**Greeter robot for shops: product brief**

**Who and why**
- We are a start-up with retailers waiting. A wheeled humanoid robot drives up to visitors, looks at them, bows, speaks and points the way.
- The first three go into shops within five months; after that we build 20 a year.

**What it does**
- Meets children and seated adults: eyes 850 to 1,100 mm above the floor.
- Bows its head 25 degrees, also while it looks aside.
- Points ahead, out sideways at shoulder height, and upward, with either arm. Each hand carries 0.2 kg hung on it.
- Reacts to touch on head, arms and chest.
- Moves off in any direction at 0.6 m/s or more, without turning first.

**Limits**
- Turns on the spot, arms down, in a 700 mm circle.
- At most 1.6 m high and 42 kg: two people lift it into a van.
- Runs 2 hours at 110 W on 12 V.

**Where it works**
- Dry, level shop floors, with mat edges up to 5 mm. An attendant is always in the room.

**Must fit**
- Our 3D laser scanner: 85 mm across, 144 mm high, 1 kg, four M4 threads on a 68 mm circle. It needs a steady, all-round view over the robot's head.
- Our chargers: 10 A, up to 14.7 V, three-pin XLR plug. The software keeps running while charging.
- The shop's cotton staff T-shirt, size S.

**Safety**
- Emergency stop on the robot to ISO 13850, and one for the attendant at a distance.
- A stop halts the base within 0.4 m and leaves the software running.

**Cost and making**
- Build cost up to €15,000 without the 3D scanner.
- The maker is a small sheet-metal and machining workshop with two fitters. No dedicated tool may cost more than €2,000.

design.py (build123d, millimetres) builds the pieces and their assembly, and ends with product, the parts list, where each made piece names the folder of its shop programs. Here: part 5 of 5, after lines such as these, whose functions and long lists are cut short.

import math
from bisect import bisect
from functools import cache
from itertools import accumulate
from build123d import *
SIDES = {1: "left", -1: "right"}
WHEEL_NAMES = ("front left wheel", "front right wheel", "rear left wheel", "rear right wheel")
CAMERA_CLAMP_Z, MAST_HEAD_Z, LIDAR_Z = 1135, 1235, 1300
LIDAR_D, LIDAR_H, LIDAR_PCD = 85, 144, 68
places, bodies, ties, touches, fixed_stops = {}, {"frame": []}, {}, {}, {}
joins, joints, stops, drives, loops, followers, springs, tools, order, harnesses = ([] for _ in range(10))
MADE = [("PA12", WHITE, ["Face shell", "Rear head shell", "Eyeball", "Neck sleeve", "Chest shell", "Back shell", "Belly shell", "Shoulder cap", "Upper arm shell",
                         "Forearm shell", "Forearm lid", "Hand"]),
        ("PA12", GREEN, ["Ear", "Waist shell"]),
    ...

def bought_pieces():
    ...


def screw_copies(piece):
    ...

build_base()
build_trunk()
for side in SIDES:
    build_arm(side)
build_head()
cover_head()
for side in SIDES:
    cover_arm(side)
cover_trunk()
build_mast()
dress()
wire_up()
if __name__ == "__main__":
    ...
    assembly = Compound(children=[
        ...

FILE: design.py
        *screw_copies("Button screw M5x10"),  # Button screw M5x10
        *screw_copies("Cap screw M2x6"),  # Cap screw M2x6
        *screw_copies("Cap screw M3x16"),  # Cap screw M3x16
        *screw_copies("Cap screw M4x12"),  # Cap screw M4x12
        *screw_copies("Cap screw M4x20"),  # Cap screw M4x20
        *screw_copies("Cap screw M4x5"),  # Cap screw M4x5
        *screw_copies("Cap screw M5x10"),  # Cap screw M5x10
        *screw_copies("Cap screw M5x12"),  # Cap screw M5x12
        *screw_copies("Cap screw M5x16"),  # Cap screw M5x16
        *screw_copies("Cap screw M5x8"),  # Cap screw M5x8
        *screw_copies("Cap screw M6x10"),  # Cap screw M6x10
        *screw_copies("Cap screw M6x16"),  # Cap screw M6x16
        *screw_copies("Cap screw M6x20"),  # Cap screw M6x20
        *screw_copies("Cap screw M6x25"),  # Cap screw M6x25
        *screw_copies("Cap screw M6x35"),  # Cap screw M6x35
        *screw_copies("Countersunk screw M4x16"),  # Countersunk screw M4x16
        *screw_copies("Pan screw M3x12"),  # Pan screw M3x12
        *screw_copies("Pan screw M3x6"),  # Pan screw M3x6
        *screw_copies("Pan screw M4x8"),  # Pan screw M4x8
        *screw_copies("Set screw M4x8"),  # Set screw M4x8
        *screw_copies("Set screw M5x10"),  # Set screw M5x10
        *screw_copies("Tapping screw 2.2x13"),  # Tapping screw 2.2x13
        *screw_copies("Tapping screw 2.2x8"),  # Tapping screw 2.2x8
        *screw_copies("Tapping screw 2.9x13"),  # Tapping screw 2.9x13
        *screw_copies("Tapping screw 2.9x16"),  # Tapping screw 2.9x16
        *screw_copies("Tapping screw 2.9x9.5"),  # Tapping screw 2.9x9.5
    ])
    product = {
        "name": "Robovie-R3 greeter robot",
        "yearly": 20,
        "pieces": {name: {"folder": name.lower().replace(" ", "_"), "material": material, "finish": finish} for material, finish, names in MADE for name in names} | bought_pieces(),
        "bodies": bodies,
        "joins": joins,
        "joints": joints,
        "loops": loops,
        "stops": stops,
        "followers": followers,
        "springs": springs,
        "drives": drives,
        "tools": tools,
        "rolls": {"along": [0, -1, 0], "wheels": [[wheel, *[c for c in bodies[wheel] if c.startswith("Omni wheel rollers")]] for wheel in WHEEL_NAMES]},
        "slings": [[f"{name.title()} sleeve {half}-1", "frame", f"{name} upper arm"] for name in SIDES.values() for half in ("front", "back")],
        "harnesses": harnesses,
        "order": order,
        "show": [{"move": {"roll": 250}, "seconds": 1.2},
                 {"move": {"neck yaw": 45, "left eye pan": 25, "right eye pan": 25, "neck roll": 10}, "seconds": 0.9},
                 {"move": {"neck yaw": 0, "left eye pan": 0, "right eye pan": 0, "neck roll": 0, "neck pitch": 28, "left eye tilt": -20, "right eye tilt": -20}, "seconds": 1},
                 {"move": {"neck pitch": 0, "neck yaw": -45, "left eye tilt": 0, "right eye tilt": 0, "right shoulder pitch": 45, "right shoulder roll": 20,
                           "right arm twist": -28, "right elbow": -42}, "seconds": 1.3},
                 {"move": {"neck yaw": 20, "left shoulder pitch": 35, "left shoulder roll": 12, "left arm twist": -50, "left elbow": 10}, "seconds": 1.2},
                 {"move": {joint["name"]: 0 for joint in joints if "range" in joint and joint["type"] == "hinge" and joint["name"] != "rocker"}, "seconds": 1.3}],
        "spec": {"grams": 38000, "size": [None, None, LIDAR_Z + LIDAR_H], "volts": 12, "watts": 110, "run_hours": 2},
    }
